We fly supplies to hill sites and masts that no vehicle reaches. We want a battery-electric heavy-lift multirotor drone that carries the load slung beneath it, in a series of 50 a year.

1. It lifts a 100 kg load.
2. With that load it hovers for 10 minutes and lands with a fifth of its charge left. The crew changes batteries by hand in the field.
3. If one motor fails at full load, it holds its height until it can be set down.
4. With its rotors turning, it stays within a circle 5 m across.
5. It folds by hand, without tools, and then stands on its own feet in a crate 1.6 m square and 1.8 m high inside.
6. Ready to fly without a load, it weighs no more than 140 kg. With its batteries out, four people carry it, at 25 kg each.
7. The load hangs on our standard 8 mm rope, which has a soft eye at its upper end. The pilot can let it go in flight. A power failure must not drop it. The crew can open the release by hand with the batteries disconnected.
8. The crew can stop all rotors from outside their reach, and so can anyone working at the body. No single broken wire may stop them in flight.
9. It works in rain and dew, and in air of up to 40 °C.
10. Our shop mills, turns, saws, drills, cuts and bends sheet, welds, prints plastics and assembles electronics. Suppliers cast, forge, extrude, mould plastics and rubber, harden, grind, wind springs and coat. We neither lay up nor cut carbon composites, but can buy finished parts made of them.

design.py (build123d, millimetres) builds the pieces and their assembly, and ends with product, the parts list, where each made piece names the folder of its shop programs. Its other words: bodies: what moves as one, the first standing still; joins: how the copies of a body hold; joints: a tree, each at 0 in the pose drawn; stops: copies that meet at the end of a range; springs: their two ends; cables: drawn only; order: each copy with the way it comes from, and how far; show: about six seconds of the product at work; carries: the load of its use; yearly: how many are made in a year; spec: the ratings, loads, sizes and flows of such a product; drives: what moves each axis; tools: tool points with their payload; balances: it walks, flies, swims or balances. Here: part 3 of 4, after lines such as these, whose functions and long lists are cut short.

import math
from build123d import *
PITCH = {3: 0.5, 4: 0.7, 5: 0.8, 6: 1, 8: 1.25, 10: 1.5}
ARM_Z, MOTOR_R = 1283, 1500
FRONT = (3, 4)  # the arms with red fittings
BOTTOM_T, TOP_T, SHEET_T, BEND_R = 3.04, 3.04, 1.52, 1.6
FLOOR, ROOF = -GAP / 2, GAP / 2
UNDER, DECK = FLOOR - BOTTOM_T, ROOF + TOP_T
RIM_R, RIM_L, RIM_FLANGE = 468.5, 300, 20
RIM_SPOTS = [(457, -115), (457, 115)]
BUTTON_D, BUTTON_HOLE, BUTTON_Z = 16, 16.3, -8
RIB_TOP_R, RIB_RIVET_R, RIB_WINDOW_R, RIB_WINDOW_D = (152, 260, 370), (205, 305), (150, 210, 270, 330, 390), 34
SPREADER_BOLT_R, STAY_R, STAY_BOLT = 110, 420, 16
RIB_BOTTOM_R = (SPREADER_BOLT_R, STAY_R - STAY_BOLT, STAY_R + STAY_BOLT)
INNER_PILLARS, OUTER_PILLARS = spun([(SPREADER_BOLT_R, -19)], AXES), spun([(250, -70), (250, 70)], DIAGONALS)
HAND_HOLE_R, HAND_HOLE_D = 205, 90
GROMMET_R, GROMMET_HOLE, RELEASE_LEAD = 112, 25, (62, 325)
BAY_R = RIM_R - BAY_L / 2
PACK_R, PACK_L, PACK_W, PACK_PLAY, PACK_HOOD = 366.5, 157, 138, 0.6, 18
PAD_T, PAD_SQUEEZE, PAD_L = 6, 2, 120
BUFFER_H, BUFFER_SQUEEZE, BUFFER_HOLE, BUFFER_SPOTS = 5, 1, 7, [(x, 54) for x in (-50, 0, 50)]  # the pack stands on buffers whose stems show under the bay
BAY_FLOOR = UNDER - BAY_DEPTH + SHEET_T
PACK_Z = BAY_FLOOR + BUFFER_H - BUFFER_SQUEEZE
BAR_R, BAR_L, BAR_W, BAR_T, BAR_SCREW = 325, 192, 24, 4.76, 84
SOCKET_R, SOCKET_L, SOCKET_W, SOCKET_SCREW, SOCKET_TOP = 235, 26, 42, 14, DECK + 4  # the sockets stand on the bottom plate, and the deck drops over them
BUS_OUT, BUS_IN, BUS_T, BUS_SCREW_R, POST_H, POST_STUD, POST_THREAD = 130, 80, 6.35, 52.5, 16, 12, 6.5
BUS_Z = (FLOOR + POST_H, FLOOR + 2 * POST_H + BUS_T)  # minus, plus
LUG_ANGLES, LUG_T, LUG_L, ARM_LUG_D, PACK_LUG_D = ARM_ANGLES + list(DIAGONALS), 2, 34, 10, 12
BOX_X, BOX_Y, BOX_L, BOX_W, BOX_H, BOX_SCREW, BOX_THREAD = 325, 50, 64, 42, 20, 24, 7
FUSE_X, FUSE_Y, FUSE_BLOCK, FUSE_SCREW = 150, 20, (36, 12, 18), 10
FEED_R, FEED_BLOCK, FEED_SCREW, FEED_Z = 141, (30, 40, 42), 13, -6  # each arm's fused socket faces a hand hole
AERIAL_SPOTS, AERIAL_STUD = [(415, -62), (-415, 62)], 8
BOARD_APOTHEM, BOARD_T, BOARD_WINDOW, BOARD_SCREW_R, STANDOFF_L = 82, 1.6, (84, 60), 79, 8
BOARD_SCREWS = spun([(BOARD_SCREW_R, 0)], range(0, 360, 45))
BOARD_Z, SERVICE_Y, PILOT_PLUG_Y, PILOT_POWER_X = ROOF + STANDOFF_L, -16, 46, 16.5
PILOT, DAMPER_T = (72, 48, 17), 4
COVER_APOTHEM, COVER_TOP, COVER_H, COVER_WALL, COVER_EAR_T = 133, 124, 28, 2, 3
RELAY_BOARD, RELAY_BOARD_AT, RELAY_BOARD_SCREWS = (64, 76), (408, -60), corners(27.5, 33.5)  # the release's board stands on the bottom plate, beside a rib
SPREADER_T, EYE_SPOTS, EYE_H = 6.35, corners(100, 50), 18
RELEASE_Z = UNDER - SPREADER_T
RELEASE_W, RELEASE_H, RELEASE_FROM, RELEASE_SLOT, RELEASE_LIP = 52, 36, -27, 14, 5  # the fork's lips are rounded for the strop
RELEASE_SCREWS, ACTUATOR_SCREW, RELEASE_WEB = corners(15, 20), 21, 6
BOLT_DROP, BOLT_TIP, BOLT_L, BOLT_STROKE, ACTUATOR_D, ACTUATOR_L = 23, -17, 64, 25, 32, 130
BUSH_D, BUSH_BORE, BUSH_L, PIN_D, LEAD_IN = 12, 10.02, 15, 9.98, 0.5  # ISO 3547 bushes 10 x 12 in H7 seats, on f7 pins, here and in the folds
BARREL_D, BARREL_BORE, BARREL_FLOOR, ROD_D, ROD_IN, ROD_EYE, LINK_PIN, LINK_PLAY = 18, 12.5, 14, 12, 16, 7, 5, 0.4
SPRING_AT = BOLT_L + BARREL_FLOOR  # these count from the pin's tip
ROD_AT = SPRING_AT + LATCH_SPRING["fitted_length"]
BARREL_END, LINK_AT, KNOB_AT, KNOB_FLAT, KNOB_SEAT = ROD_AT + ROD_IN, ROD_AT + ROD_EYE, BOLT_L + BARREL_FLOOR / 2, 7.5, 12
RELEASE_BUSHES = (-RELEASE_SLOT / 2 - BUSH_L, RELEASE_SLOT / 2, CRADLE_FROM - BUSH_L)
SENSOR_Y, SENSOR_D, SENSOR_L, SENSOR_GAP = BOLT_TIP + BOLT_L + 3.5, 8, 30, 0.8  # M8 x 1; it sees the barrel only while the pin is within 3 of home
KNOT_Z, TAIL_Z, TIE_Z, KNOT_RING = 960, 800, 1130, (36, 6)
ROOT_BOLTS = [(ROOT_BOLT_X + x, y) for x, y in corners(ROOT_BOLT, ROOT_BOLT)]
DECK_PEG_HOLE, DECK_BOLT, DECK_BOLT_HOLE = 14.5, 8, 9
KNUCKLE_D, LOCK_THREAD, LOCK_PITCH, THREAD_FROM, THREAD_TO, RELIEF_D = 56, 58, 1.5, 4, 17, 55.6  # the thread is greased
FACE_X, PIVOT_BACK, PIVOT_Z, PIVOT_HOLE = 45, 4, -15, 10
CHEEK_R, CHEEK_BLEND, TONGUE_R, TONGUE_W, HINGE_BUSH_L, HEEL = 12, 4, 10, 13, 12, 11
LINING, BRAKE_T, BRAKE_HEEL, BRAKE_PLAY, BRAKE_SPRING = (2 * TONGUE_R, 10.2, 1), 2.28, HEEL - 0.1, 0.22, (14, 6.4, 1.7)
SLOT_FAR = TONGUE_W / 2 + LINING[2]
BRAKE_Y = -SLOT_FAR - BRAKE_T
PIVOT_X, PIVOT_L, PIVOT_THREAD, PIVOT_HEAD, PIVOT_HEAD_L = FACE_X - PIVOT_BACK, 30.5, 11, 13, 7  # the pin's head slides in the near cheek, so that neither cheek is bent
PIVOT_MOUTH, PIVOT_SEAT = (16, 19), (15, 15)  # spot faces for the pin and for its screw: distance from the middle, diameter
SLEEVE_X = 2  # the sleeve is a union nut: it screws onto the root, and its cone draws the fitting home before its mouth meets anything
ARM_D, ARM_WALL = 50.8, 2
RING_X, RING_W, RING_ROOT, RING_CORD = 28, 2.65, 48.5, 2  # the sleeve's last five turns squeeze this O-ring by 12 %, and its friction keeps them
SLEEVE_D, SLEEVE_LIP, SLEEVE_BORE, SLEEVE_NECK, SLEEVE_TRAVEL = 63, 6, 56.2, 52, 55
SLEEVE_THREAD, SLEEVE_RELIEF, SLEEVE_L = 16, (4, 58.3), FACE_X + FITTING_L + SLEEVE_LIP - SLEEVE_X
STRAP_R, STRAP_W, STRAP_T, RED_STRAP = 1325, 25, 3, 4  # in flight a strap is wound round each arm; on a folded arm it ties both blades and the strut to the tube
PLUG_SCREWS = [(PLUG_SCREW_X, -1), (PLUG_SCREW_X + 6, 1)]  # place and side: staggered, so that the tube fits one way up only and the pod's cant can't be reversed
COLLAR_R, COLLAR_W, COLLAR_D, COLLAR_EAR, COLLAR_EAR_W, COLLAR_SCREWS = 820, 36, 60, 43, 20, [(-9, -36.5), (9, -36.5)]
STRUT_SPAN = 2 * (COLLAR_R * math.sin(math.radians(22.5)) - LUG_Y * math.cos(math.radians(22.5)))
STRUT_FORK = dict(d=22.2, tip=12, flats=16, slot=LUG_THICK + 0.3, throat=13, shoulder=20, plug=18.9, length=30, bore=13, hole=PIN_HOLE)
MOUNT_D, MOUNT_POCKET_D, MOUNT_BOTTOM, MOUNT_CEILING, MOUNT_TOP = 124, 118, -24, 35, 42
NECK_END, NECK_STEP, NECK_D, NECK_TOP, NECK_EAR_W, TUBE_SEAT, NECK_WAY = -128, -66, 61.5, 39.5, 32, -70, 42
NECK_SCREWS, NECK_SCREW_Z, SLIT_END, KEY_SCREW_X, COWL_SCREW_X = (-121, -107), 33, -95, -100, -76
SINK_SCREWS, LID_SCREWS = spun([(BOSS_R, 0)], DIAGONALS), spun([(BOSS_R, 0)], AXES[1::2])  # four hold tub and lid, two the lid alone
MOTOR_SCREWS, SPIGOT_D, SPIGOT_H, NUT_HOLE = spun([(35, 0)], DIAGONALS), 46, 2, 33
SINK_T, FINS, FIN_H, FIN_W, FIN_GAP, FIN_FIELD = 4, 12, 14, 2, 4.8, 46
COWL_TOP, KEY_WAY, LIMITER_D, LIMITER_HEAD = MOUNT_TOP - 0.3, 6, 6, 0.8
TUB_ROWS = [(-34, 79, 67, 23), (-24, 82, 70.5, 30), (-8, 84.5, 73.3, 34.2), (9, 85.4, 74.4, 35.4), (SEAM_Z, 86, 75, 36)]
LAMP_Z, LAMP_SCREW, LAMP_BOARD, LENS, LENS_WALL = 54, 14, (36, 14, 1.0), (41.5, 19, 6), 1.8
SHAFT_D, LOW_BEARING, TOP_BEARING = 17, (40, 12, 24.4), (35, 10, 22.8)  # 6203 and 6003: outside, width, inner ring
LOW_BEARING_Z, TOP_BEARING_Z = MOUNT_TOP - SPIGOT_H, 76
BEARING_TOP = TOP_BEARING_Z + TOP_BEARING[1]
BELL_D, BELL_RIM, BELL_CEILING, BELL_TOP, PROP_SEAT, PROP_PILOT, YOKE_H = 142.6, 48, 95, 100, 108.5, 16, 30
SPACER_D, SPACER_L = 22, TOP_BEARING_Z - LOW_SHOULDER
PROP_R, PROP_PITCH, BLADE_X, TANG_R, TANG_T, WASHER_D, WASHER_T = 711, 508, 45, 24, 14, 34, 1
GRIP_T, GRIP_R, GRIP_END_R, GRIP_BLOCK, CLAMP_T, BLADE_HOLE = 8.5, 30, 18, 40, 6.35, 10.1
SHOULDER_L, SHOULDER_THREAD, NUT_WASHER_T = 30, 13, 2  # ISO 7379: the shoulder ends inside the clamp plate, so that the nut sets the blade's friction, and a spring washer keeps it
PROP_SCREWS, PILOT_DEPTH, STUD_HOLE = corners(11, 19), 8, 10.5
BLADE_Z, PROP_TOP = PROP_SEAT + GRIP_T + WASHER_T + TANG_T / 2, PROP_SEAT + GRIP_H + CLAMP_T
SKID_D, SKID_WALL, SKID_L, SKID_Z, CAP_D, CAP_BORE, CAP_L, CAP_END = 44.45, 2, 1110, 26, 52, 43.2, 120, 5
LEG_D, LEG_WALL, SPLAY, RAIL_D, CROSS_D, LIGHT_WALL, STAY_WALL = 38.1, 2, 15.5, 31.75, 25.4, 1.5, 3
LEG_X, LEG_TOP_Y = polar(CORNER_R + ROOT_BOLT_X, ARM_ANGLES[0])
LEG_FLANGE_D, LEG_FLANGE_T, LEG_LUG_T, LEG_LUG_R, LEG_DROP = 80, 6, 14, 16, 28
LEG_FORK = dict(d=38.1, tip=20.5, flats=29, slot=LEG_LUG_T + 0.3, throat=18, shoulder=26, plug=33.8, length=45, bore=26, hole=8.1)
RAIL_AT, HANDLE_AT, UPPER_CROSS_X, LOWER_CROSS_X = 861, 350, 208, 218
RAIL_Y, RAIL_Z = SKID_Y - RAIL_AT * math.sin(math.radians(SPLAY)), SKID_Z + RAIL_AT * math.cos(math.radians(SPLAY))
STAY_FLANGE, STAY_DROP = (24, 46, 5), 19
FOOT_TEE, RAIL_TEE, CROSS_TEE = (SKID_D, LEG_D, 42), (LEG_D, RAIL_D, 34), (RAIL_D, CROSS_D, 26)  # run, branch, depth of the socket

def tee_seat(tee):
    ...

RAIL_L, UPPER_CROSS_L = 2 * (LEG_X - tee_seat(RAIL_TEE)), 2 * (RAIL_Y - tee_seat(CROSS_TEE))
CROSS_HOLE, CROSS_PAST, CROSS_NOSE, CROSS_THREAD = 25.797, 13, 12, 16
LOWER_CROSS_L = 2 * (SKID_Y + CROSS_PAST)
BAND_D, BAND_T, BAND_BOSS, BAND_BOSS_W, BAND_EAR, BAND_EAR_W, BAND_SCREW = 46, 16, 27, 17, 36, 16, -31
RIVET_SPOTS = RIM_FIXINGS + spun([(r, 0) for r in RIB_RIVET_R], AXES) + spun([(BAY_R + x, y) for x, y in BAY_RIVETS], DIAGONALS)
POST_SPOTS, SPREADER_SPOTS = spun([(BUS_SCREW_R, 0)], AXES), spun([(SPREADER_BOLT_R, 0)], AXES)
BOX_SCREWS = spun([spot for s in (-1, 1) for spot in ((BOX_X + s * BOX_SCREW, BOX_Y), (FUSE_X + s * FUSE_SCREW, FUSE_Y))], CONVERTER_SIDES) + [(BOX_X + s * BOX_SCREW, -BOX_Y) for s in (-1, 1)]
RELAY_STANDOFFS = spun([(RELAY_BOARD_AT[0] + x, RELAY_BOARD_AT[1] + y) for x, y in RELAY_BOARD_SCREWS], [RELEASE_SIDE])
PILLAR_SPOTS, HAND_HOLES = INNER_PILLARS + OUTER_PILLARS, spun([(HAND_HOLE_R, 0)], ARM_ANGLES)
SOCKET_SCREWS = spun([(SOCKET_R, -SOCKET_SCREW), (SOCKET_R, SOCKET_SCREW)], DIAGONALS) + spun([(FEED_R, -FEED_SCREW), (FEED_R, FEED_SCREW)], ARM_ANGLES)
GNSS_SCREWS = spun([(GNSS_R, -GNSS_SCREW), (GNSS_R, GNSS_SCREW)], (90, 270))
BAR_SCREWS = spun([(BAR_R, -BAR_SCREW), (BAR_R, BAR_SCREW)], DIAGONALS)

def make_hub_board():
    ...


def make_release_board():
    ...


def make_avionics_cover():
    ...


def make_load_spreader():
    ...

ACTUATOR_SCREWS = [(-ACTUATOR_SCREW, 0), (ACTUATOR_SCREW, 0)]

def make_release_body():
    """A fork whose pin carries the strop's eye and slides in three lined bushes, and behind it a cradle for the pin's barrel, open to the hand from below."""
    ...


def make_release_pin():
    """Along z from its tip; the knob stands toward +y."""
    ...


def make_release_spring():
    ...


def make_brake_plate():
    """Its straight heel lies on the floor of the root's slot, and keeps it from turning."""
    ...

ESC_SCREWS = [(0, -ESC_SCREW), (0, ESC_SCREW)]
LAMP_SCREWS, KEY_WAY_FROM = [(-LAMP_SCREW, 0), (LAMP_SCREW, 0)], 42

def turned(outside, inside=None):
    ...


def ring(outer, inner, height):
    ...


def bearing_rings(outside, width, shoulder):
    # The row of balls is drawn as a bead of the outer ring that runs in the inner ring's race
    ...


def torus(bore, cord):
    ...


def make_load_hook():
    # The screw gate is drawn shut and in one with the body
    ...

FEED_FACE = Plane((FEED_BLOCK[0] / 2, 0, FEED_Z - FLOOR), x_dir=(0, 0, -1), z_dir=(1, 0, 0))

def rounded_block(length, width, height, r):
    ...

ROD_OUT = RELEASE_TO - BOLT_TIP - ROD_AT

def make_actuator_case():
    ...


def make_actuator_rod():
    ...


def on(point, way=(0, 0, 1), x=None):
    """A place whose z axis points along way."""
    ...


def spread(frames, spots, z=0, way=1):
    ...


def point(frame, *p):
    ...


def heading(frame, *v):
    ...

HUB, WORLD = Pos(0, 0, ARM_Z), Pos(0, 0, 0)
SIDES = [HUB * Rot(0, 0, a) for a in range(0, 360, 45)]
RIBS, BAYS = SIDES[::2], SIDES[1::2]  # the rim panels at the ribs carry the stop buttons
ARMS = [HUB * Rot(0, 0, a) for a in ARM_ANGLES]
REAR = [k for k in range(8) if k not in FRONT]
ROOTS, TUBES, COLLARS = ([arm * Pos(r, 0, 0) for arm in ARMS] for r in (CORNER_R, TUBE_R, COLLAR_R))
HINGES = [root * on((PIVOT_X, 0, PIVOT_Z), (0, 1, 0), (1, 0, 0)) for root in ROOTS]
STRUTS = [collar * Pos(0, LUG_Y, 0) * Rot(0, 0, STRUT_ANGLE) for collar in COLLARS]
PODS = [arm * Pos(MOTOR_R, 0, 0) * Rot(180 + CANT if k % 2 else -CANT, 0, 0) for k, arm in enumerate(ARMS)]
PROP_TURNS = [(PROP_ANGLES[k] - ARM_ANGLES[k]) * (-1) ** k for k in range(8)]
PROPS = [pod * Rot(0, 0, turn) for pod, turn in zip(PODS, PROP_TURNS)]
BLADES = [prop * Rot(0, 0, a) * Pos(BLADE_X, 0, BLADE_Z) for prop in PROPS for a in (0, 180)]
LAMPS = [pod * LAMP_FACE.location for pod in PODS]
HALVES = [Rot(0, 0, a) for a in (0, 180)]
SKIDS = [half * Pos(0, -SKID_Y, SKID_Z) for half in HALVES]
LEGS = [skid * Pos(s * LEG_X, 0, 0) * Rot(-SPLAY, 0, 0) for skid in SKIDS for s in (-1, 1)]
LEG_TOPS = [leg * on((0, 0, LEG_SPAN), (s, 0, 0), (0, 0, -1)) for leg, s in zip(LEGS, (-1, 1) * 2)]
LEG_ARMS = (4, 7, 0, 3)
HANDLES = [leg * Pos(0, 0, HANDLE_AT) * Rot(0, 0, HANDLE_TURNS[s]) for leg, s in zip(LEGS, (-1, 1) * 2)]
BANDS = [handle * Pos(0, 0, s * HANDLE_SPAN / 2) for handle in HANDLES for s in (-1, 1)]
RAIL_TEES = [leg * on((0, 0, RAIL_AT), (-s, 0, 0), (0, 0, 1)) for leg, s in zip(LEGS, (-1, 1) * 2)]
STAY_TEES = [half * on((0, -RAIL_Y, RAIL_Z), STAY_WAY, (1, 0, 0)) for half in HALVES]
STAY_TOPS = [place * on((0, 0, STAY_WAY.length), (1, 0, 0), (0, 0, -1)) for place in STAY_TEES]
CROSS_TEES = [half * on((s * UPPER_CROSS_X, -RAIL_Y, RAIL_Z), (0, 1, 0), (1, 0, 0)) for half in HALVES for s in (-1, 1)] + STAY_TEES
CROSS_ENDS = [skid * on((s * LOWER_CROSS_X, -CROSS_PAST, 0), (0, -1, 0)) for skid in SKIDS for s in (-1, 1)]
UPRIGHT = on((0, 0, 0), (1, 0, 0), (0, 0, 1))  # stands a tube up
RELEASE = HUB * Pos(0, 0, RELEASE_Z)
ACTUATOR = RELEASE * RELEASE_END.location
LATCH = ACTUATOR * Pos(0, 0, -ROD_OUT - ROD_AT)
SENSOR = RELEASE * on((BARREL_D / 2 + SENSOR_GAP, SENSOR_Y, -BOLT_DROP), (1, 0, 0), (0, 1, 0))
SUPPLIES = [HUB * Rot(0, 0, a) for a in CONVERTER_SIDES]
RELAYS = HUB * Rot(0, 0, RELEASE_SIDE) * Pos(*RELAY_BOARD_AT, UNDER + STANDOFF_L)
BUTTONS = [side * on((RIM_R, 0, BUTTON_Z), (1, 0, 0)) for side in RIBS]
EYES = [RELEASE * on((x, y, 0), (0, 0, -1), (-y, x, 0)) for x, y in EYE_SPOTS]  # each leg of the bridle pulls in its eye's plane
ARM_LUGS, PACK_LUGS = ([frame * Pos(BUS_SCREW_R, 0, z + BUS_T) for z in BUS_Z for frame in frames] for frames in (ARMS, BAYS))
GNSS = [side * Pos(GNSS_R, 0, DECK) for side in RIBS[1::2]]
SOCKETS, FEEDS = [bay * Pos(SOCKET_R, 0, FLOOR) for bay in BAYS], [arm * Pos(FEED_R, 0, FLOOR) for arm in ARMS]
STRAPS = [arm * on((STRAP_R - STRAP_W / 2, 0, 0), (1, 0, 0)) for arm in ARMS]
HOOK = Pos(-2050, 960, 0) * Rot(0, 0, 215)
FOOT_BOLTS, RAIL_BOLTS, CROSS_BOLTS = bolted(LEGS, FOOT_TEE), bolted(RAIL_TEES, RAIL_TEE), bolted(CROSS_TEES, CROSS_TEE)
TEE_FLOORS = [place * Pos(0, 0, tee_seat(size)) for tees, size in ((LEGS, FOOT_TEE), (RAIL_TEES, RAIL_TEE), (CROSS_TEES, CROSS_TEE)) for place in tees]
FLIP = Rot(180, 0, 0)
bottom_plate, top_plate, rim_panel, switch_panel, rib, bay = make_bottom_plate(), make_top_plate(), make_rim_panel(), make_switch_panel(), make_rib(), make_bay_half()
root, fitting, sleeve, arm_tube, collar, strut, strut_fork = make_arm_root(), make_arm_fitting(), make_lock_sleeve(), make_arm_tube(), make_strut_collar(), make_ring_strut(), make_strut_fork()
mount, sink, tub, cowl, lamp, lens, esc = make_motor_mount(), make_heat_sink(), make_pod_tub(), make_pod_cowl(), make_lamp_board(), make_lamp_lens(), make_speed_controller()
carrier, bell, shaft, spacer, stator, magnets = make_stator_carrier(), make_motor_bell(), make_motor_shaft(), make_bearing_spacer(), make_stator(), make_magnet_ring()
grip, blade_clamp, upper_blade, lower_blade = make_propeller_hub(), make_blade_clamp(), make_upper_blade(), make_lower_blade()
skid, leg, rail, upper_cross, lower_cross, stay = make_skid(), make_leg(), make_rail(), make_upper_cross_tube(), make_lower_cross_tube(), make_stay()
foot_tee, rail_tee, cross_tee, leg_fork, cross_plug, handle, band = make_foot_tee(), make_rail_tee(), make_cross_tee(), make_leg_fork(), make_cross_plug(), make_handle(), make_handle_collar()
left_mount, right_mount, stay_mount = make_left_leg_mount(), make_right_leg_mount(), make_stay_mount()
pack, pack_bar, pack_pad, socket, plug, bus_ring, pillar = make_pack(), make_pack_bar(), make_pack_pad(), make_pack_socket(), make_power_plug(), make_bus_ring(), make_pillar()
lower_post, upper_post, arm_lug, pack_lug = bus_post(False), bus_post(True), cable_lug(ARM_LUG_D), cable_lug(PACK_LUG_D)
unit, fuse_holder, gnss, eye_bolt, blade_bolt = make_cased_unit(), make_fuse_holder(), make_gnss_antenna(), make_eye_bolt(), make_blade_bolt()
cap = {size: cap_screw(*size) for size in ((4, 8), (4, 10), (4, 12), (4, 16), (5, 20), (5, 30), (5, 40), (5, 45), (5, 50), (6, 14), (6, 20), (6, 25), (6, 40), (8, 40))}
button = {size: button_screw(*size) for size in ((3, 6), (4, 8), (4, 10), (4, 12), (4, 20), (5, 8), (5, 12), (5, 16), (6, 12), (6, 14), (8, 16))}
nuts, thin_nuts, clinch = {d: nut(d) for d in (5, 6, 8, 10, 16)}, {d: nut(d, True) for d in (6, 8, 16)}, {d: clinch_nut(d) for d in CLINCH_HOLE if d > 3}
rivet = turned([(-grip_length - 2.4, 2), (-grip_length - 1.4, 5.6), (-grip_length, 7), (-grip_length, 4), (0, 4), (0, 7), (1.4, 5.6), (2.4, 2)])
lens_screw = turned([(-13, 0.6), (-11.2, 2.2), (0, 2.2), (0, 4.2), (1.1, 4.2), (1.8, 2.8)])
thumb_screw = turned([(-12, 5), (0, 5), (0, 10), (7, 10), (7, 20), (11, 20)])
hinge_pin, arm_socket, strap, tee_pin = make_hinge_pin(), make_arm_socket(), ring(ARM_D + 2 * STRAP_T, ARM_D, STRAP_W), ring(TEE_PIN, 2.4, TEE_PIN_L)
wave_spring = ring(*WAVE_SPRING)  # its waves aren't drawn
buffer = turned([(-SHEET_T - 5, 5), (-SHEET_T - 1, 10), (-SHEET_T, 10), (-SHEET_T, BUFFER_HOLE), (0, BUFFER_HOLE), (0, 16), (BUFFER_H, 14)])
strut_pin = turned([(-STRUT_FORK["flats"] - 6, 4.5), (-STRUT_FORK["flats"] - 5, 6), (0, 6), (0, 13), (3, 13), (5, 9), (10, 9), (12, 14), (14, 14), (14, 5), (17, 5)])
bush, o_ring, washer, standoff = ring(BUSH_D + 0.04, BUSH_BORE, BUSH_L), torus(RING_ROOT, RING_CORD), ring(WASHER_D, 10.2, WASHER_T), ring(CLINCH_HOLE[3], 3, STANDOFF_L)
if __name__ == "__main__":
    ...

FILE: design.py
    hinge_bush, lining, brake_plate, brake_spring = ring(BUSH_D + 0.04, BUSH_BORE, HINGE_BUSH_L), ring(*LINING), make_brake_plate(), ring(*BRAKE_SPRING)
    nut_washer, limiter_l = ring(18, 8.4, NUT_WASHER_T), MOUNT_BOTTOM - SINK_T - TUB_ROWS[0][0]
    limiter = turned([(-limiter_l, LIMITER_D), (0, LIMITER_D), (0, 9), (LIMITER_HEAD, 9)], [(-limiter_l, 4.3), (LIMITER_HEAD, 4.3)])
    (low_outer, low_inner), (top_outer, top_inner) = bearing_rings(*LOW_BEARING), bearing_rings(*TOP_BEARING)
    skid_cap = turned([(CAP_END - CAP_L, CAP_D), (CAP_END - 2, CAP_D), (CAP_END, CAP_D - 4), (CAP_END, 0)], [(CAP_END - CAP_L, CAP_BORE), (0, CAP_BORE), (0, 0)])
    grommet = turned([(-1.5, 29), (0, 29), (0, GROMMET_HOLE), (TOP_T, GROMMET_HOLE), (TOP_T, 29), (TOP_T + 1.5, 29)], [(-1.5, 23), (TOP_T / 2, 22), (TOP_T + 1.5, 23)])
    blank = turned([(-1.5, 0), (-1.5, HAND_HOLE_D + 6), (0, HAND_HOLE_D + 6), (0, HAND_HOLE_D), (BOTTOM_T, HAND_HOLE_D), (BOTTOM_T, HAND_HOLE_D + 4), (BOTTOM_T + 1.5, HAND_HOLE_D + 2)],
                   [(0.5, 0), (0.5, HAND_HOLE_D - 6), (BOTTOM_T + 1.5, HAND_HOLE_D - 6)])
    stop_button = turned([(-20, 13), (-13, 13), (-13, BUTTON_D), (0, BUTTON_D), (0, 22), (3, 22), (3, 18), (8, 17), (11, 11)])
    aerial = turned([(-AERIAL_STUD, 6), (0, 6), (0, 12), (20, 12), (24, 9), (106, 8), (108, 5)])
    rim_plane = Pos(RIM_R, 0, 0)
    assembly = Compound(children=[
        HUB * Pos(0, 0, UNDER) * bottom_plate,  # Bottom plate-1
        HUB * Pos(0, 0, ROOF) * top_plate,  # Top plate-1
        *[side * rim_plane * rim_panel for side in BAYS],  # Rim panel
        *[side * rim_plane * switch_panel for side in RIBS],  # Switch panel
        *[place * stop_button for place in BUTTONS],  # Stop button
        *[place * Pos(0, 0, -SHEET_T) * FLIP * thin_nuts[16] for place in BUTTONS],  # Button nut
        *[side * rib for side in RIBS],  # Rib
        *[side * Pos(BAY_R, 0, UNDER) * half * bay for side in BAYS for half in HALVES],  # Bay half
        *[place * rivet for place in spread([HUB], RIVET_SPOTS[:-16], UNDER, -1) + spread([HUB], RIVET_SPOTS[-16:], FLOOR)],  # Rivet
        *[place * clinch[4] for place in spread(SIDES, RIM_SPOTS, ROOF - SHEET_T, -1) + spread(RIBS, [(r, 0) for r in RIB_TOP_R], ROOF - SHEET_T, -1) + spread([HUB], GNSS_SCREWS, ROOF, -1)],  # Deck nut
        *[place * clinch[5] for place in spread(RIBS, [(r, 0) for r in RIB_BOTTOM_R], FLOOR + SHEET_T) + spread([HUB], BAR_SCREWS, ROOF, -1)],  # Clinch nut
        *[place * button[4, 8] for place in spread(SIDES, RIM_SPOTS, DECK) + spread(RIBS, [(r, 0) for r in RIB_TOP_R[1:]], DECK)],  # Deck screw
        *[place * button[5, 8] for place in spread(RIBS[::2], [(r, 0) for r in RIB_BOTTOM_R[1:]], UNDER, -1)],  # Rib screw
        RELEASE * make_load_spreader(),  # Load spreader-1
        *[place * button[5, 16] for place in spread([HUB], SPREADER_SPOTS + INNER_PILLARS, RELEASE_Z, -1)],  # Spreader screw
        *[place * pillar for place in spread([HUB], PILLAR_SPOTS, FLOOR)],  # Pillar
        *[place * button[5, 12] for place in spread([HUB], PILLAR_SPOTS, DECK) + spread([HUB], OUTER_PILLARS, UNDER, -1)],  # Pillar screw
        *[place * blank for place in spread([HUB], HAND_HOLES, UNDER)],  # Blanking plug
        *[place * eye_bolt for place in EYES],  # Eye bolt
        *[place * nuts[8] for place in spread([HUB], EYE_SPOTS, FLOOR)],  # Eye nut
        RELEASE * make_release_body(),  # Release body-1
        *[place * cap[6, 20] for place in spread([HUB], RELEASE_SCREWS, FLOOR)],  # Release screw
        *[RELEASE * on((0, y, -BOLT_DROP), (0, 1, 0)) * bush for y in RELEASE_BUSHES],  # Release bush
        LATCH * make_release_pin(),  # Release pin-1
        LATCH * on((0, KNOB_FLAT, KNOB_AT), (0, 1, 0)) * thumb_screw,  # Release knob-1
        LATCH * Pos(0, 0, SPRING_AT) * make_release_spring(),  # Release spring-1
        LATCH * on((0, -BARREL_D / 2, LINK_AT), (0, 1, 0)) * ring(LINK_PIN, 3, BARREL_D),  # Link pin-1
        SENSOR * turned([(0, SENSOR_D), (SENSOR_L, SENSOR_D), (SENSOR_L, 5), (SENSOR_L + 4, 5)]),  # Pin sensor-1
        RELEASE * on((RELEASE_W / 2, SENSOR_Y, -BOLT_DROP), (1, 0, 0), (0, 1, 0)) * thin_nuts[8],  # Sensor nut-1
        ACTUATOR * make_actuator_case(),  # Actuator case-1
        ACTUATOR * make_actuator_rod(),  # Actuator rod-1
        *[place * cap[4, 12] for place in spread([ACTUATOR], ACTUATOR_SCREWS, 4)],  # Actuator screw
        Pos(0, 0, KNOT_Z) * torus(*KNOT_RING),  # Bridle ring-1
        HOOK * make_load_hook(),  # Load hook-1
        *[place * lower_post for place in spread([HUB], POST_SPOTS, FLOOR)],  # Lower post
        *[place * upper_post for place in spread([HUB], POST_SPOTS, BUS_Z[1] - POST_H)],  # Upper post
        *[place * button[5, 8] for place in spread([HUB], POST_SPOTS, UNDER, -1)],  # Lower post screw
        *[HUB * Pos(0, 0, z) * bus_ring for z in BUS_Z],  # Bus ring
        *[place * button[5, 12] for place in spread([HUB], POST_SPOTS, BUS_Z[1] + BUS_T)],  # Upper post screw
        *[place * arm_lug for place in ARM_LUGS],  # Arm lug
        *[place * pack_lug for place in PACK_LUGS],  # Pack lug
        *[place * Pos(0, 0, LUG_T) * button[5, 8] for place in ARM_LUGS + PACK_LUGS],  # Lug screw
        *[side * Pos(FUSE_X, FUSE_Y, FLOOR) * fuse_holder for side in SUPPLIES],  # Fuse holder
        *[side * Pos(BOX_X, BOX_Y, FLOOR) * unit for side in SUPPLIES],  # Converter
        HUB * Pos(BOX_X, -BOX_Y, FLOOR) * unit,  # Radio-1
        *[place * button[4, 8] for place in spread([HUB], BOX_SCREWS + SOCKET_SCREWS, UNDER, -1)],  # Unit screw
        *[place * aerial for place in spread([HUB], AERIAL_SPOTS, UNDER, -1)],  # Aerial
        *[place * thin_nuts[6] for place in spread([HUB], AERIAL_SPOTS, FLOOR)],  # Aerial nut
        *[side * Pos(PACK_R, 0, PACK_Z) * pack for side in BAYS],  # Pack
        *[side * Pos(BAR_R, 0, DECK) * pack_bar for side in BAYS],  # Pack bar

        *[place * pack_pad for place in spread(BAYS, [(BAR_R, 0)], DECK - PAD_T)],  # Pack pad
        *[place * buffer for place in spread([side * Pos(BAY_R, 0, 0) * half for side in BAYS for half in HALVES], BUFFER_SPOTS, BAY_FLOOR)],  # Pack buffer
        *[place * thumb_screw for place in spread([HUB], BAR_SCREWS, DECK + BAR_T)],  # Thumb screw
        *[place * socket for place in SOCKETS],  # Pack socket
        *[place * Pos(0, 0, SOCKET_TOP - FLOOR) * plug for place in SOCKETS],  # Pack plug
        *[place * arm_socket for place in FEEDS],  # Arm socket
        *[place * FEED_FACE.location * plug for place in FEEDS],  # Arm plug
        *[place * cap[4, 10] for place in spread([HUB], GNSS_SCREWS, DECK + 4)],  # Flange screw
        *[place * gnss for place in GNSS],  # Satellite antenna
        *[place * grommet for place in spread(ARMS, [(GROMMET_R, 0)], ROOF) + spread([HUB], [RELEASE_LEAD], UNDER)],  # Grommet
        *[place * standoff for place in spread([HUB], BOARD_SCREWS, ROOF) + spread([HUB], RELAY_STANDOFFS, UNDER)],  # Standoff
        HUB * Pos(0, 0, BOARD_Z) * make_hub_board(),  # Hub board-1
        RELAYS * make_release_board(),  # Release board-1
        *[place * button[3, 6] for place in spread([HUB], BOARD_SCREWS, BOARD_Z + BOARD_T) + spread([RELAYS], RELAY_BOARD_SCREWS, BOARD_T)],  # Board screw
        HUB * Pos(0, 0, DECK) * rounded_block(PILOT[0] - 8, PILOT[1] - 8, DAMPER_T, 4),  # Damper-1
        HUB * Pos(0, 0, DECK + DAMPER_T) * rounded_block(*PILOT, 5),  # Flight controller-1
        HUB * Pos(0, 0, DECK) * make_avionics_cover(),  # Avionics cover-1
        *[place * button[4, 10] for place in spread(RIBS, [(RIB_TOP_R[0], 0)], DECK + COVER_EAR_T)],  # Cover screw
        *[place * root for place in ROOTS],  # Arm root
        *[place * button[DECK_BOLT, 16] for place in spread(ROOTS, ROOT_BOLTS, DECK)],  # Top screw
        *[place * button[6, 14] for place in spread([ROOTS[k] for k in range(8) if k not in LEG_ARMS], ROOT_BOLTS, UNDER, -1)],  # Bottom screw
        *[place * on((FACE_X + RING_X + RING_W / 2, 0, 0), (1, 0, 0)) * o_ring for place in ROOTS],  # Friction ring
        *[place * Pos(0, 0, BRAKE_Y - PIVOT_HEAD_L) * hinge_pin for place in HINGES],  # Hinge pin
        *[place * Pos(0, 0, BRAKE_Y) * brake_plate for place in HINGES],  # Brake plate
        *[place * Pos(0, 0, y) * lining for place in HINGES for y in (-SLOT_FAR, TONGUE_W / 2)],  # Brake lining
        *[place * Pos(0, 0, PIVOT_SEAT[0]) * brake_spring for place in HINGES],  # Hinge washer
        *[place * Pos(0, 0, PIVOT_SEAT[0] + BRAKE_SPRING[2]) * button[6, 12] for place in HINGES],  # Hinge screw
        *[place * Pos(0, 0, -HINGE_BUSH_L / 2) * hinge_bush for place in HINGES],  # Hinge bush
        *[place * Pos(FACE_X, 0, 0) * fitting for place in ROOTS],  # Arm fitting
        *[ROOTS[k] * Pos(SLEEVE_X, 0, 0) * sleeve for k in REAR],  # Lock sleeve
        *[ROOTS[k] * Pos(SLEEVE_X, 0, 0) * sleeve for k in FRONT],  # Front lock sleeve
        *[place * arm_tube for place in TUBES],  # Arm tube
        *[place * on((x, s * ARM_D / 2, 0), (0, s, 0)) * button[5, 8] for place in TUBES for x, s in PLUG_SCREWS],  # Tube screw
        *[place * strap for k, place in enumerate(STRAPS) if k != RED_STRAP],  # Stowing strap
        STRAPS[RED_STRAP] * strap,  # Red stowing strap-1
        *[COLLARS[k] * collar for k in REAR],  # Strut collar
        *[COLLARS[k] * collar for k in FRONT],  # Front strut collar
        *[place * on((x, -COLLAR_EAR_W / 2, z), (0, -1, 0)) * cap[5, 20] for place in COLLARS for x, z in COLLAR_SCREWS],  # Collar screw
        *[place * Pos(STRUT_FORK["shoulder"], 0, 0) * strut for place in STRUTS],  # Ring strut
        *[place * strut_fork for place in [start * end for start in STRUTS for end in (WORLD, Pos(STRUT_SPAN, 0, 0) * Rot(0, 0, 180))] + STAY_TOPS],  # Strut fork
        *[place * Pos(0, 0, STRUT_FORK["flats"] / 2) * cap[6, 25] for place in STRUTS + STAY_TOPS],  # Fork bolt
        *[place * FLIP * Pos(0, 0, STRUT_FORK["flats"] / 2) * nuts[6] for place in STRUTS + STAY_TOPS],  # Fork nut
        *[place * Pos(STRUT_SPAN, 0, STRUT_FORK["flats"] / 2) * strut_pin for place in STRUTS],  # Strut pin
        *[pod * mount for pod in PODS],  # Motor mount
        *[pod * on((x, -NECK_EAR_W / 2, NECK_SCREW_Z), (0, -1, 0)) * cap[5, 30] for pod in PODS for x in NECK_SCREWS],  # Mount screw
        *[pod * on((KEY_SCREW_X, NECK_D / 2, 0), (0, 1, 0)) * button[5, 8] for pod in PODS],  # Key screw
        *[pod * Pos(0, 0, MOUNT_BOTTOM) * sink for pod in PODS],  # Heat sink
        *[pod * Pos(0, 0, MOUNT_BOTTOM) * esc for pod in PODS],  # Speed controller
        *[place * cap[4, 8] for place in spread(PODS, ESC_SCREWS, MOUNT_BOTTOM + 4)],  # Controller screw
        *[place * button[4, 12] for place in spread(PODS, LID_SCREWS, MOUNT_BOTTOM - SINK_T, -1)],  # Lid screw
        *[pod * tub for pod in PODS],  # Pod tub
        *[place * limiter for place in spread(PODS, SINK_SCREWS, TUB_ROWS[0][0], -1)],  # Tub bush
        *[place * button[4, 20] for place in spread(PODS, SINK_SCREWS, TUB_ROWS[0][0] - LIMITER_HEAD, -1)],  # Tub screw
        *[pod * cowl for pod in PODS],  # Pod cowl
        *[pod * Pos(COWL_SCREW_X, 0, COWL_TOP) * button[4, 10] for pod in PODS],  # Cowl screw
        *[place * lamp for place in LAMPS],  # Lamp board
        *[place * lens for place in LAMPS],  # Lamp lens
        *[place * lens_screw for place in spread(LAMPS, LAMP_SCREWS, LENS[2])],  # Lens screw
        *[pod * carrier for pod in PODS],  # Stator carrier
        *[place * cap[6, 20] for place in spread(PODS, MOTOR_SCREWS, MOUNT_CEILING, -1)],  # Motor screw
        *[pod * stator for pod in PODS],  # Stator
        *[pod * Pos(0, 0, LOW_BEARING_Z) * low_outer for pod in PODS],  # Thrust bearing outer
        *[pod * Pos(0, 0, LOW_BEARING_Z) * low_inner for pod in PODS],  # Thrust bearing inner
        *[pod * Pos(0, 0, TOP_BEARING_Z) * top_outer for pod in PODS],  # Guide bearing outer
        *[pod * Pos(0, 0, TOP_BEARING_Z) * top_inner for pod in PODS],  # Guide bearing inner
        *[pod * Pos(0, 0, BEARING_TOP) * wave_spring for pod in PODS],  # Wave spring
        *[pod * Pos(0, 0, TOP_BEARING_Z - SPACER_L) * spacer for pod in PODS],  # Bearing spacer
        *[prop * shaft for prop in PROPS],  # Motor shaft
        *[prop * Pos(0, 0, LOW_BEARING_Z) * FLIP * nuts[16] for prop in PROPS],  # Shaft nut
        *[prop * bell for prop in PROPS],  # Motor bell
        *[prop * magnets for prop in PROPS],  # Magnet ring
        *[prop * Pos(0, 0, PROP_SEAT) * grip for prop in PROPS],  # Propeller hub
        *[prop * Pos(0, 0, PROP_TOP - CLAMP_T) * blade_clamp for prop in PROPS],  # Blade clamp
        *[place * cap[6, 40] for place in spread(PROPS, PROP_SCREWS, PROP_TOP)],  # Propeller screw
        *[prop * Pos(0, 0, PROP_TOP) * nuts[10] for prop in PROPS],  # Propeller nut
        *[place * upper_blade for n, place in enumerate(BLADES) if n // 2 % 2 == 0],  # Upper blade
        *[place * lower_blade for n, place in enumerate(BLADES) if n // 2 % 2],  # Lower blade
        *[place * Pos(0, 0, z) * washer for place in BLADES for z in (-TANG_T / 2 - WASHER_T, TANG_T / 2)],  # Blade washer
        *[place * Pos(0, 0, PROP_SEAT - BLADE_Z) * FLIP * blade_bolt for place in BLADES],  # Blade bolt
        *[place * Pos(0, 0, PROP_TOP - BLADE_Z) * nut_washer for place in BLADES],  # Nut washer
        *[place * Pos(0, 0, PROP_TOP + NUT_WASHER_T - BLADE_Z) * nuts[8] for place in BLADES],  # Blade nut
        *[place * Pos(-SKID_L / 2, 0, 0) * skid for place in SKIDS],  # Skid
        *[place * on((s * SKID_L / 2, 0, 0), (s, 0, 0)) * skid_cap for place in SKIDS for s in (-1, 1)],  # Skid cap
        *[place * foot_tee for place in LEGS],  # Foot tee
        *[place * Pos(0, 0, tee_seat(FOOT_TEE)) * half * UPRIGHT * leg for place, half in zip(LEGS, HALVES * 2)],  # Leg
        *[place * leg_fork for place in LEG_TOPS],  # Leg fork
        *[place * Pos(0, 0, LEG_FORK["flats"] / 2) * cap[8, 40] for place in LEG_TOPS],  # Leg bolt
        *[place * FLIP * Pos(0, 0, LEG_FORK["flats"] / 2) * nuts[8] for place in LEG_TOPS],  # Leg nut
        *[HUB * Pos(s * LEG_X, s * LEG_TOP_Y, UNDER) * left_mount for s in (-1, 1)],  # Left leg mount
        *[HUB * Pos(s * LEG_X, -s * LEG_TOP_Y, UNDER) * right_mount for s in (1, -1)],  # Right leg mount
        *[place * cap[6, 20] for place in spread([ROOTS[k] for k in LEG_ARMS], ROOT_BOLTS, UNDER - LEG_FLANGE_T, -1)],  # Leg mount screw
        *[place * handle for place in HANDLES],  # Handle
        *[place * band for place in BANDS],  # Handle collar
        *[place * on((BAND_SCREW, -BAND_EAR_W / 2, 0), (0, -1, 0)) * cap[4, 16] for place in BANDS],  # Handle screw
        *[place * rail_tee for place in RAIL_TEES],  # Rail tee
        *[half * Pos(-RAIL_L / 2, -RAIL_Y, RAIL_Z) * Rot(-SPLAY, 0, 0) * rail for half in HALVES],  # Rail
        *[place * cross_tee for place in CROSS_TEES],  # Cross tee
        *[Pos(s * UPPER_CROSS_X, -UPPER_CROSS_L / 2, RAIL_Z) * Rot(0, 0, 90) * upper_cross for s in (-1, 1)],  # Upper cross tube
        *[Pos(s * LOWER_CROSS_X, -LOWER_CROSS_L / 2, SKID_Z) * Rot(0, 0, 90) * lower_cross for s in (-1, 1)],  # Lower cross tube
        *[place * cross_plug for place in CROSS_ENDS],  # Cross plug
        *[place * Pos(0, 0, SKID_D / 2 - CROSS_PAST) * button[6, 14] for place in CROSS_ENDS],  # Skid screw
        *[place * Pos(0, 0, tee_seat(CROSS_TEE)) * UPRIGHT * stay for place in STAY_TEES],  # Stay
        *[half * Pos(0, -STAY_R, ARM_Z + UNDER) * stay_mount for half in HALVES],  # Stay mount
        *[place * button[5, 12] for place in spread(HALVES, [(0, -STAY_R + s * STAY_BOLT) for s in (-1, 1)], ARM_Z + UNDER - STAY_FLANGE[2], -1)],  # Stay screw
        *[place * cap[5, 50] for place in FOOT_BOLTS[0]],  # Foot bolt
        *[place * cap[5, 45] for place in RAIL_BOLTS[0]],  # Rail bolt
        *[place * cap[5, 40] for place in CROSS_BOLTS[0]],  # Cross bolt
        *[place * nuts[5] for place in FOOT_BOLTS[1] + RAIL_BOLTS[1] + CROSS_BOLTS[1]],  # Tee nut
        *[place * FLIP * tee_pin for place in TEE_FLOORS],  # Tee pin
    ])


# The product

def copy(name, k=0):
    """A copy's name; the red sleeves and collars of the front arms are counted apart."""
    if name in ("Lock sleeve", "Strut collar"):
        return f"Front {name.lower()}-{FRONT.index(k) + 1}" if k in FRONT else f"{name}-{REAR.index(k) + 1}"
    if name == "Blade":
        return f"{'Lower' if k // 2 % 2 else 'Upper'} blade-{k // 4 * 2 + k % 2 + 1}"
    if name == "Stowing strap":
        return "Red stowing strap-1" if k == RED_STRAP else f"{name}-{k + (k < RED_STRAP)}"
    if name == "Rim panel":
        return f"{'Rim' if k % 2 else 'Switch'} panel-{k // 2 + 1}"
    return f"{name}-{k + 1}"


def copies(name, count, k=0, skip=0):
    """The k-th set of count copies."""
    return [copy(name, skip + k * count + i) for i in range(count)]


def each(k, *names):
    return [copy(name, k) for name in names]


def made(name, material, finish, **more):
    return {name: {"folder": name.lower().replace("front ", "").replace(" ", "_"), "material": material, "finish": finish, **more}}


def bought(what, *names, **more):
    return {name: {"bought": what, **more} for name in names}


def thread(male, d, start, end, pitch=None):
    return [{"male": male, "d": d, "pitch": pitch or PITCH[d], "from": start, "to": end}]


def feet(x, y=0):
    """The two tapped holes under a bought unit."""
    return [t for s in (-1, 1) for t in thread(False, 4, [s * x, s * y, 0], [s * x, s * y, BOX_THREAD])]


POST_TOP = thread(False, 5, [0, 0, POST_H], [0, 0, POST_H - POST_THREAD])
AL_6061, AL_7075, AL_5052 = "aluminium 6061-T6", "aluminium 7075-T6", "aluminium 5052-H32"
BLACK, GREY, RED, PLASTIC = "#17181a anodised", "#34373a anodised", "#b3202c anodised", "#1b1c1e plastic"
SLEEVE_THREADS = thread(False, LOCK_THREAD, [0, 0, 0], [SLEEVE_THREAD, 0, 0], LOCK_PITCH)
pieces = {}
for names, material, finish in (
        (("Bottom plate", "Top plate", "Arm tube", "Ring strut", "Lower cross tube", "Upper cross tube", "Pack bar"), AL_6061, GREY),
        (("Load spreader", "Strut collar", "Strut fork", "Motor mount", "Stator carrier", "Motor bell", "Skid", "Leg", "Rail", "Stay", "Foot tee", "Rail tee", "Cross tee", "Leg fork", "Cross plug",
          "Left leg mount", "Right leg mount", "Handle collar"), AL_6061, BLACK), (("Handle",), "aluminium 6061-T4", BLACK),
        (("Front strut collar", "Stay mount", "Pillar"), AL_6061, RED), (("Heat sink",), AL_6061, "aluminium"),
        (("Arm fitting", "Propeller hub", "Blade clamp", "Release body"), AL_7075, BLACK),
        (("Rim panel", "Switch panel"), AL_5052, RED), (("Rib", "Bay half"), AL_5052, BLACK),
        (("Pod tub", "Pod cowl"), "PA6-GF30", PLASTIC), (("Avionics cover",), "PA12", "#4a4d50 plastic"), (("Lamp lens",), "PC", "clear"), (("Pack pad",), "foam", "black rubber"),
        (("Bus ring",), "copper", "tin"), (("Release pin", "Bearing spacer"), "stainless steel 303", "stainless steel"), (("Motor shaft", "Hinge pin"), "stainless steel 420", "stainless steel"),
        (("Brake plate", "Release spring"), "stainless steel 304", "stainless steel"), (("Hub board", "Release board", "Lamp board"), "FR4", "green")):
    for name in names:
        pieces |= made(name, material, finish)
pieces |= made("Arm root", AL_7075, BLACK, threads=thread(True, LOCK_THREAD, [THREAD_FROM, 0, 0], [THREAD_TO, 0, 0], LOCK_PITCH))
pieces |= made("Lock sleeve", AL_7075, GREY, threads=SLEEVE_THREADS) | made("Front lock sleeve", AL_7075, RED, threads=SLEEVE_THREADS)
# Every screw that has no lock nut is set with threadlocker, or has a locking patch if it is turned by hand
for what, *names in (
        ("ISO4762 M4x10", "Flange screw"), ("ISO4762 M4x8", "Controller screw"), ("ISO4762 M4x12", "Actuator screw"), ("ISO4762 M4x16", "Handle screw"), ("ISO4762 M5x20", "Collar screw"),
        ("ISO4762 M5x30", "Mount screw"), ("ISO4762 M5x40", "Cross bolt"), ("ISO4762 M5x45", "Rail bolt"), ("ISO4762 M5x50", "Foot bolt"), ("ISO4762 M6x20", "Release screw", "Motor screw", "Leg mount screw"),
        ("ISO4762 M6x25", "Fork bolt"), ("ISO4762 M6x40", "Propeller screw"), ("ISO4762 M8x40", "Leg bolt"), ("ISO7380 M3x6", "Board screw"), ("ISO7380 M4x8", "Deck screw", "Unit screw"),
        ("ISO7380 M4x10", "Cover screw", "Cowl screw"), ("ISO7380 M4x12", "Lid screw"), ("ISO7380 M4x20", "Tub screw"), ("ISO7380 M5x8", "Lug screw", "Tube screw", "Key screw", "Rib screw", "Lower post screw"),
        ("ISO7380 M5x12", "Stay screw", "Pillar screw", "Upper post screw"), ("ISO7380 M5x16", "Spreader screw"), ("ISO7380 M6x14", "Bottom screw", "Skid screw"), ("ISO7040 M5", "Tee nut"),
        ("ISO7380 M6x12", "Hinge screw"), ("ISO7380 M8x16", "Top screw"), ("ISO4035 M8x1", "Sensor nut"),
        ("ISO7040 M6", "Fork nut"), ("ISO7040 M8", "Eye nut", "Leg nut", "Blade nut"), ("ISO7040 M10", "Propeller nut"), ("ISO10511 M16x1.5", "Shaft nut"), ("ISO4035 M16x1", "Button nut"),
        ("ISO4035 M6", "Aerial nut"), ("TAPPING 2.2x13", "Lens screw")):
    pieces |= bought(what, *names, finish="blackened steel")
for what, *names in (("RIVET 4x4.56", "Rivet"), ("CLINCH M4", "Deck nut"), ("CLINCH M5", "Clinch nut"), ("STANDOFF M3x8", "Standoff"), ("ORING 48.5x2", "Friction ring"),
                     ("BEARING 6203", "Thrust bearing outer", "Thrust bearing inner"), ("BEARING 6003", "Guide bearing outer", "Guide bearing inner")):  # the bearings are sealed, 2RS C3
    pieces |= bought(what, *names)
MOTOR = "frameless outer-rotor brushless motor 128 x 28, 36 slots 42 poles, 45 rpm/V, 75 V, 22 N m rated, 45 N m peak"
ACTUATOR_NAME = "tubular linear actuator 12 V 36 W, 25 mm stroke, 600 N at 15 mm/s, self-locking, with end switches"
POWER_PLUG = "plug with 2 shrouded female poles 100 V 200 A, 400 A peak, and 4 data contacts, keyed, latching"
STRAP = "hook-and-loop strap 25 x 750"
for what, names, material, finish, grams, more in (
        (MOTOR, ["Stator"], "electrical steel", "copper", 1180, {}), (MOTOR, ["Magnet ring"], "steel", "steel", 420, {}),
        ("potted field-oriented speed controller 18S 75 V, 110 A rated, 220 A peak, isolated throttle and CAN, with its own supply leads", ["Speed controller"], "aluminium", PLASTIC, 360, {}),
        ("carbon folding propeller blade 56 x 20 inch, clockwise", ["Upper blade"], "carbon fibre", "#45484b plastic", 330, {}),
        ("carbon folding propeller blade 56 x 20 inch, anticlockwise", ["Lower blade"], "carbon fibre", "#45484b plastic", 330, {}),
        ("PTFE-lined steel-backed thrust washer 34 x 10.2 x 1, 140 MPa", ["Blade washer"], "steel", PLASTIC, 6, {}), ("conical spring washer DIN 6796 for M8, 18 x 8.4 x 2", ["Nut washer"], "spring steel", "blackened steel", 3, {}),
        ("friction washer of woven aramid brake lining 20 x 10.2 x 1, coefficient 0.35, 100 MPa", ["Brake lining"], "phenolic laminate", "#6b5a3c plastic", 0.4, {}),
        ("conical spring washer DIN 6796 for M6, 14 x 6.4 x 1.5", ["Hinge washer"], "spring steel", "zinc steel", 1.4, {}), ("slotted spring pin ISO 8752 5 x 18", ["Link pin"], "stainless steel", "stainless steel", 1.7, {}),
        ("sealed inductive proximity sensor M8 x 1 x 30, 10 to 30 V, range 2, PNP, normally open", ["Pin sensor"], "stainless steel", "stainless steel", 12, {"threads": thread(True, SENSOR_D, [0, 0, 0], [0, 0, SENSOR_L], 1)}),
        ("PTFE-lined steel-backed bush ISO 3547 10 x 12 x 12", ["Hinge bush"], "steel", "bronze", 3, {}),
        ("PTFE-lined steel-backed bush ISO 3547 10 x 12 x 15", ["Release bush"], "steel", "bronze", 4, {}), ("slotted spring pin ISO 8752 4 x 8", ["Tee pin"], "stainless steel", "stainless steel", 0.5, {}),
        ("wave spring washer for a 35 bearing, 34.5 x 29, 3 high when free, 100 N at 1.5", ["Wave spring"], "stainless steel", "stainless steel", 1, {}),
        (STRAP, ["Stowing strap"], "fabric", "#202224 plastic", 12, {}), (STRAP, ["Red stowing strap"], "fabric", "#d2281e plastic", 12, {}),
        ("push-in rubber buffer 16 x 5 for a 7 hole", ["Pack buffer"], "rubber EPDM", "black rubber", 1.5, {}), ("welded round ring 6 x 36", ["Bridle ring"], "stainless steel", "stainless steel", 30, {}),
        ("shoulder screw ISO 7379 10 x 30, M8, 12.9", ["Blade bolt"], "steel", "blackened steel", 33, {"threads": thread(True, 8, [0, 0, -SHOULDER_L], [0, 0, -SHOULDER_L - SHOULDER_THREAD])}),
        ("headed compression limiter for M4, 6 x 6", ["Tub bush"], "aluminium", BLACK, 0.4, {}), ("rubber blanking grommet for a 90 hole", ["Blanking plug"], "rubber EPDM", "black rubber", 22, {}),
        ("ball lock pin 6 x 16", ["Strut pin"], "stainless steel", "blackened steel", 14, {}), ("rubber skid cap 44 x 120", ["Skid cap"], "rubber EPDM", "black rubber", 90, {}),
        ("hard-cased lithium polymer battery pack 18S 66.6 V 25 Ah 15C, with handle, protection board, solid-state main switch with a monitored stop input, fuse, current sensor, thermistors and isolated CAN", ["Pack"], "aluminium", "#15171f plastic", 8500, {}),
        ("anti-spark socket with 2 shrouded pins 100 V 200 A, 400 A peak, and 4 data contacts, keyed", ["Pack socket"], "PA6", PLASTIC, 80, {"threads": feet(0, SOCKET_SCREW)}),
        ("fused socket with 2 shrouded pins, keyed, and a bolt-down fuse 100 V DC 150 A, 20 kA breaking", ["Arm socket"], "PBT-GF30", PLASTIC, 90, {"threads": feet(0, FEED_SCREW)}),
        (POWER_PLUG, ["Pack plug", "Arm plug"], "PA6", PLASTIC, 45, {}),
        ("knurled thumb screw DIN 464 M5 x 12", ["Thumb screw", "Release knob"], "stainless steel", "blackened steel", 15, {"threads": thread(True, 5, [0, 0, 0], [0, 0, -12])}),
        ("tinned copper cable lug 16 mm2 M5, sleeved", ["Arm lug"], "copper", "tin", 8, {}), ("tinned copper cable lug 25 mm2 M5, sleeved", ["Pack lug"], "copper", "tin", 11, {}),
        ("insulating post M5 x 16 with brass inserts, both ends female", ["Lower post"], "PBT-GF30", "red plastic", 5, {"threads": POST_TOP + thread(False, 5, [0, 0, 0], [0, 0, POST_THREAD])}),
        ("insulating post M5 x 16 with brass inserts, male and female", ["Upper post"], "PBT-GF30", "red plastic", 6, {"threads": POST_TOP + thread(True, 5, [0, 0, 0], [0, 0, -POST_STUD])}),
        ("covered fuse holder with brass inserts and a fuse 125 V DC 5 A", ["Fuse holder"], "PBT-GF30", PLASTIC, 16, {"threads": feet(FUSE_SCREW)}),
        ("isolated DC converter 36-90 V to 12 V 8 A, short-circuit proof", ["Converter"], "aluminium", BLACK, 95, {"threads": feet(BOX_SCREW)}),
        ("control and telemetry radio 2.4 GHz 12 V 6 W, with a serial port, a stop relay with one normally closed and one normally open contact, and a socket that links a stop button into both circuits", ["Radio"], "aluminium", BLACK, 85, {"threads": feet(BOX_SCREW)}),
        ("whip aerial 2.4 GHz with bulkhead stud", ["Aerial"], "ABS", PLASTIC, 14, {"threads": thread(True, 6, [0, 0, 0], [0, 0, -AERIAL_STUD])}),
        ("satellite receiver and compass 5 V 1 W", ["Satellite antenna"], "ASA", "white plastic", 60, {}),
        ("flight controller 5 V 4 W, two power inlets, two CAN ports, serial ports, two inertial sensors and barometer", ["Flight controller"], "aluminium", BLACK, 90, {}), ("self-adhesive damper pad 64 x 40 x 4", ["Damper"], "foam", "black rubber", 4, {}),
        ("rubber grommet for a 25 hole", ["Grommet"], "rubber EPDM", "black rubber", 1, {}),
        ("sealed latching stop button switch 16 mm, 24 V 1 A, one normally closed and one normally open gold contact", ["Stop button"], "PA6", PLASTIC, 14, {"threads": thread(True, BUTTON_D, [0, 0, 0], [0, 0, -13], 1)}),
        ("eye bolt M8 x 20, head as DIN 580", ["Eye bolt"], "stainless steel", "stainless steel", 50, {"threads": thread(True, 8, [0, 0, 0], [0, 0, -20])}),
        ("screw-gate load hook 10 x 110, 20 kN", ["Load hook"], "steel", "zinc steel", 170, {}),
        (ACTUATOR_NAME, ["Actuator case"], "aluminium", BLACK, 320, {}), (ACTUATOR_NAME, ["Actuator rod"], "stainless steel", "stainless steel", 60, {})):
    pieces |= bought(what, *names, material=material, finish=finish, grams=grams, **more)

bodies, joins, joints, stops, drives = {"frame": ["Bottom plate-1"]}, [], [], [], []
X, Y, Z = (1, 0, 0), (0, 1, 0), (0, 0, 1)
BLADE_FOLD, BLADE_STOP, STRUT_SWING, SLEEVE_TURNS = 85, 92, -112, 9
PIN_PULL, RATED_TORQUE, PEAK_TORQUE, ROTOR_RPM, PEAK_THRUST, RELEASE_PULL = 26, 22, 45, 2500, 560, 600


def stowed(k):
    """What is moved before an arm folds, in turn: both its struts, its propeller, its sleeve."""
    lean = 10 if k % 2 and k in LEG_ARMS else 0  # these blades are laid clear of the leg
    n, before, turn = k + 1, (k - 1) % 8 + 1, (90 + lean - PROP_TURNS[k] + 180) % 360 - 180
    return {f"pin {n}": PIN_PULL, f"pin {before}": PIN_PULL, f"strut {n}": STRUT_SWING, f"strut {before}": STRUT_SWING, f"rotor {n}": turn, f"blade {n}a": BLADE_FOLD, f"blade {n}b": -BLADE_FOLD, f"sleeve {n}.slide": SLEEVE_TRAVEL}

for k in range(8):
    n, pod = k + 1, PODS[k]
    bodies[f"arm {n}"] = each(k, "Arm tube", "Arm fitting", "Hinge bush", "Friction ring", "Stowing strap", "Strut collar", "Motor mount", "Key screw", "Heat sink", "Speed controller", "Pod tub", "Pod cowl", "Cowl screw", "Lamp board", "Lamp lens",
                              "Stator carrier", "Stator", "Thrust bearing outer", "Guide bearing outer", "Wave spring")
    bodies[f"arm {n}"] += [c for name, count in (("Brake lining", 2), ("Tube screw", 2), ("Collar screw", 2), ("Mount screw", 2), ("Controller screw", 2), ("Lid screw", 2), ("Tub bush", 4), ("Tub screw", 4), ("Lens screw", 2), ("Motor screw", 4)) for c in copies(name, count, k)]
    bodies[f"rotor {n}"] = each(k, "Motor shaft", "Motor bell", "Magnet ring", "Shaft nut", "Bearing spacer", "Thrust bearing inner", "Guide bearing inner", "Propeller hub", "Blade clamp", "Propeller nut")
    bodies[f"rotor {n}"] += [c for name, count in (("Propeller screw", 4), ("Blade washer", 4), ("Blade bolt", 2), ("Nut washer", 2), ("Blade nut", 2)) for c in copies(name, count, k)]
    bodies[f"sleeve {n}"], bodies[f"pin {n}"] = each(k, "Lock sleeve"), each(k, "Strut pin")
    bodies[f"strut {n}"] = each(k, "Ring strut", "Fork bolt", "Fork nut") + copies("Strut fork", 2, k)
    # Stator and magnet ring are bonded with a retaining compound for 180 C, the tubes with epoxy
    for a, b, how in (("Stowing strap", "Arm tube", "tie"), ("Arm plug", "Arm socket", "press"), ("Hinge bush", "Arm fitting", "press"), ("Arm tube", "Arm fitting", "glue"), ("Strut collar", "Arm tube", "clamp"), ("Motor mount", "Arm tube", "clamp"),
                      ("Stator", "Stator carrier", "glue"), ("Magnet ring", "Motor bell", "glue"), ("Motor shaft", "Motor bell", "press"), ("Thrust bearing outer", "Stator carrier", "press"),
                      ("Thrust bearing inner", "Motor shaft", "press"), ("Guide bearing inner", "Motor shaft", "press")):
        joins.append([*each(k, a, b), how])
    joins += [[end, copy("Ring strut", k), "glue"] for end in copies("Strut fork", 2, k)]
    joins += [[lining, copy("Arm fitting", k), "glue"] for lining in copies("Brake lining", 2, k)]  # on a mandrel through the bush
    joints += [
        # With the sleeve off, the arm sinks against its brake; a hand at the pod presses it onto its stop with 45 N, and lifts it with 100. The folded aircraft travels in its crate
        {"name": f"fold {n}", "type": "hinge", "on": "frame", "moves": f"arm {n}", "at": point(ROOTS[k], PIVOT_X, 0, PIVOT_Z), "axis": heading(ARMS[k], *Y), "range": [0, 90], "after": stowed(k),
         "holds_by": each(k, "Lock sleeve", "Arm root")},
        # The sleeve turns and slides on its arm, and folds with it. Its last nine turns home run on the root's M58 x 1.5 thread, which locks the fold
        {"name": f"sleeve {n}", "type": "turn-slide", "on": f"arm {n}", "moves": f"sleeve {n}", "at": point(ROOTS[k], 0, 0, 0), "axis": heading(ARMS[k], *X), "range": [0, SLEEVE_TRAVEL],
         "holds_by": each(k, "Friction ring", "Lock sleeve")},
        # An unpinned strut swings freely and is laid along its arm by hand; the range is that swing, and has no stops
        {"name": f"strut {n}", "type": "hinge", "on": f"arm {n}", "moves": f"strut {n}", "at": point(STRUTS[k], 0, 0, 0), "axis": list(Z), "range": [STRUT_SWING, 0], "after": {f"pin {n}": PIN_PULL}},
        # Two balls under the fork lock the pin until its button is pushed; they aren't drawn
        {"name": f"pin {n}", "type": "slide", "on": f"strut {n}", "moves": f"pin {n}", "at": point(STRUTS[k], STRUT_SPAN, 0, 0), "axis": list(Z), "range": [0, PIN_PULL], "comes_out": True},
        {"name": f"rotor {n}", "type": "hinge", "on": f"arm {n}", "moves": f"rotor {n}", "at": point(pod, 0, 0, TOP_BEARING_Z), "axis": heading(pod, *Z)}]
    for i, letter in enumerate("ab"):
        m = 2 * k + i
        bodies[f"blade {n}{letter}"] = [copy("Blade", m)]
        joints.append({"name": f"blade {n}{letter}", "type": "hinge", "on": f"rotor {n}", "moves": f"blade {n}{letter}", "at": point(BLADES[m], 0, 0, 0), "axis": heading(pod, *Z), "range": [-BLADE_STOP, BLADE_STOP],
                       "holds_by": [copy("Blade washer", 2 * m), copy("Blade", m)]})
    stops += [{"joint": f"fold {n}", "at": at, "between": each(k, "Arm fitting", "Arm root")} for at in (0, 90)]
    stops += [{"joint": f"sleeve {n}.slide", "at": at, "between": [copy("Lock sleeve", k), other]} for at, other in ((0, copy("Arm fitting", k)), (SLEEVE_TRAVEL, copy("Tube screw", 2 * k)))]
    drives.append({"joint": f"rotor {n}", "by": each(k, "Stator", "Magnet ring"), "rated": RATED_TORQUE, "peak": PEAK_TORQUE, "speed": 6 * ROTOR_RPM, "brake": False})
bodies["release"], bodies["latch"] = ["Actuator rod-1", "Link pin-1", "Release spring-1"], ["Release pin-1", "Release knob-1"]
joints.append({"name": "release", "type": "slide", "on": "frame", "moves": "release", "at": point(ACTUATOR, 0, 0, -ROD_OUT), "axis": list(Y), "range": [0, BOLT_STROKE]})
joints.append({"name": "latch", "type": "slide", "on": "release", "moves": "latch", "at": point(LATCH, 0, 0, BOLT_L), "axis": list(Y), "range": [0, BOLT_STROKE]})
stops += [{"joint": "latch", "at": at, "between": ["Release pin-1", "Link pin-1"]} for at in (0, BOLT_STROKE)]
springs = [{"copy": "Release spring-1", "from": ["release", point(LATCH, 0, 0, ROD_AT)], "to": ["latch", point(LATCH, 0, 0, SPRING_AT)]}]
drives.append({"joint": "release", "by": ["Actuator case-1", "Actuator rod-1"], "rated": RELEASE_PULL, "peak": 900, "speed": 15, "brake": True})  # it has no brake: its screw locks itself
DECK_INSERTS = copies("Clinch nut", 8, 0, 12) + copies("Deck nut", 4, 0, 28) + copies("Standoff", 8)
joins += [[c, copy("Rim panel", j), "press"] for j in range(8) for c in copies("Deck nut", 2, j)]
joins += [[c, copy("Rib", j), "press"] for j in range(4) for c in copies("Deck nut", 3, j, 16) + copies("Clinch nut", 3, j)]
joins += [[c, "Top plate-1", "press"] for c in DECK_INSERTS]
joins += [[c, "Bottom plate-1", "press"] for c in copies("Standoff", 4, 0, 8)]
joins += [[c, "Release body-1", "press"] for c in copies("Release bush", 3)] + [["Link pin-1", "Actuator rod-1", "press"]]
joins += [[c, tee, "press"] for c, tee in zip(copies("Tee pin", 14), copies("Foot tee", 4) + copies("Rail tee", 4) + copies("Cross tee", 6))]
joins += [["Damper-1", "Top plate-1", "glue"], ["Flight controller-1", "Damper-1", "glue"]]
for j in range(4):
    joins.append([*each(j, "Pack plug", "Pack socket"), "press"])  # sprung contacts and a latch hold it, and a hand pulls it
    joins += [[*copies("Bay half", 2, j), "weld"], [*each(j, "Pack pad", "Pack bar"), "glue"], [*each(j, "Leg fork", "Leg"), "glue"], [*each(j, "Rail tee", "Leg"), "glue"],
              [copy("Foot tee", j), copy("Skid", j // 2), "glue"], [copy("Skid cap", j), copy("Skid", j // 2), "press"], [copy("Cross tee", j), copy("Rail", j // 2), "glue"],
              [copy("Cross plug", j), copy("Lower cross tube", (0, 1, 1, 0)[j]), "glue"]]
    for c in copies("Handle collar", 2, j):
        joins += [[c, copy("Handle", j), "weld"], [c, copy("Leg", j), "clamp"]]  # TIG fillets
for j in range(2):
    joins += [[copy("Cross tee", 4 + j), copy("Rail", j), "glue"], [copy("Strut fork", 16 + j), copy("Stay", j), "glue"]]


# Order of assembly

def put(names, frame=None, way=Z, travel=30, sign=1):
    step = {"put": [names] if isinstance(names, str) else names}
    return step | ({"from": heading(frame, *(sign * v for v in way)), "travel": travel} if frame else {})


def group(name, steps, *place):
    return [{"group": name, "steps": steps}, put("@" + name, *place)]


def tee_pin(n):
    return put(copy("Tee pin", n), TEE_FLOORS[n], Z, 45)
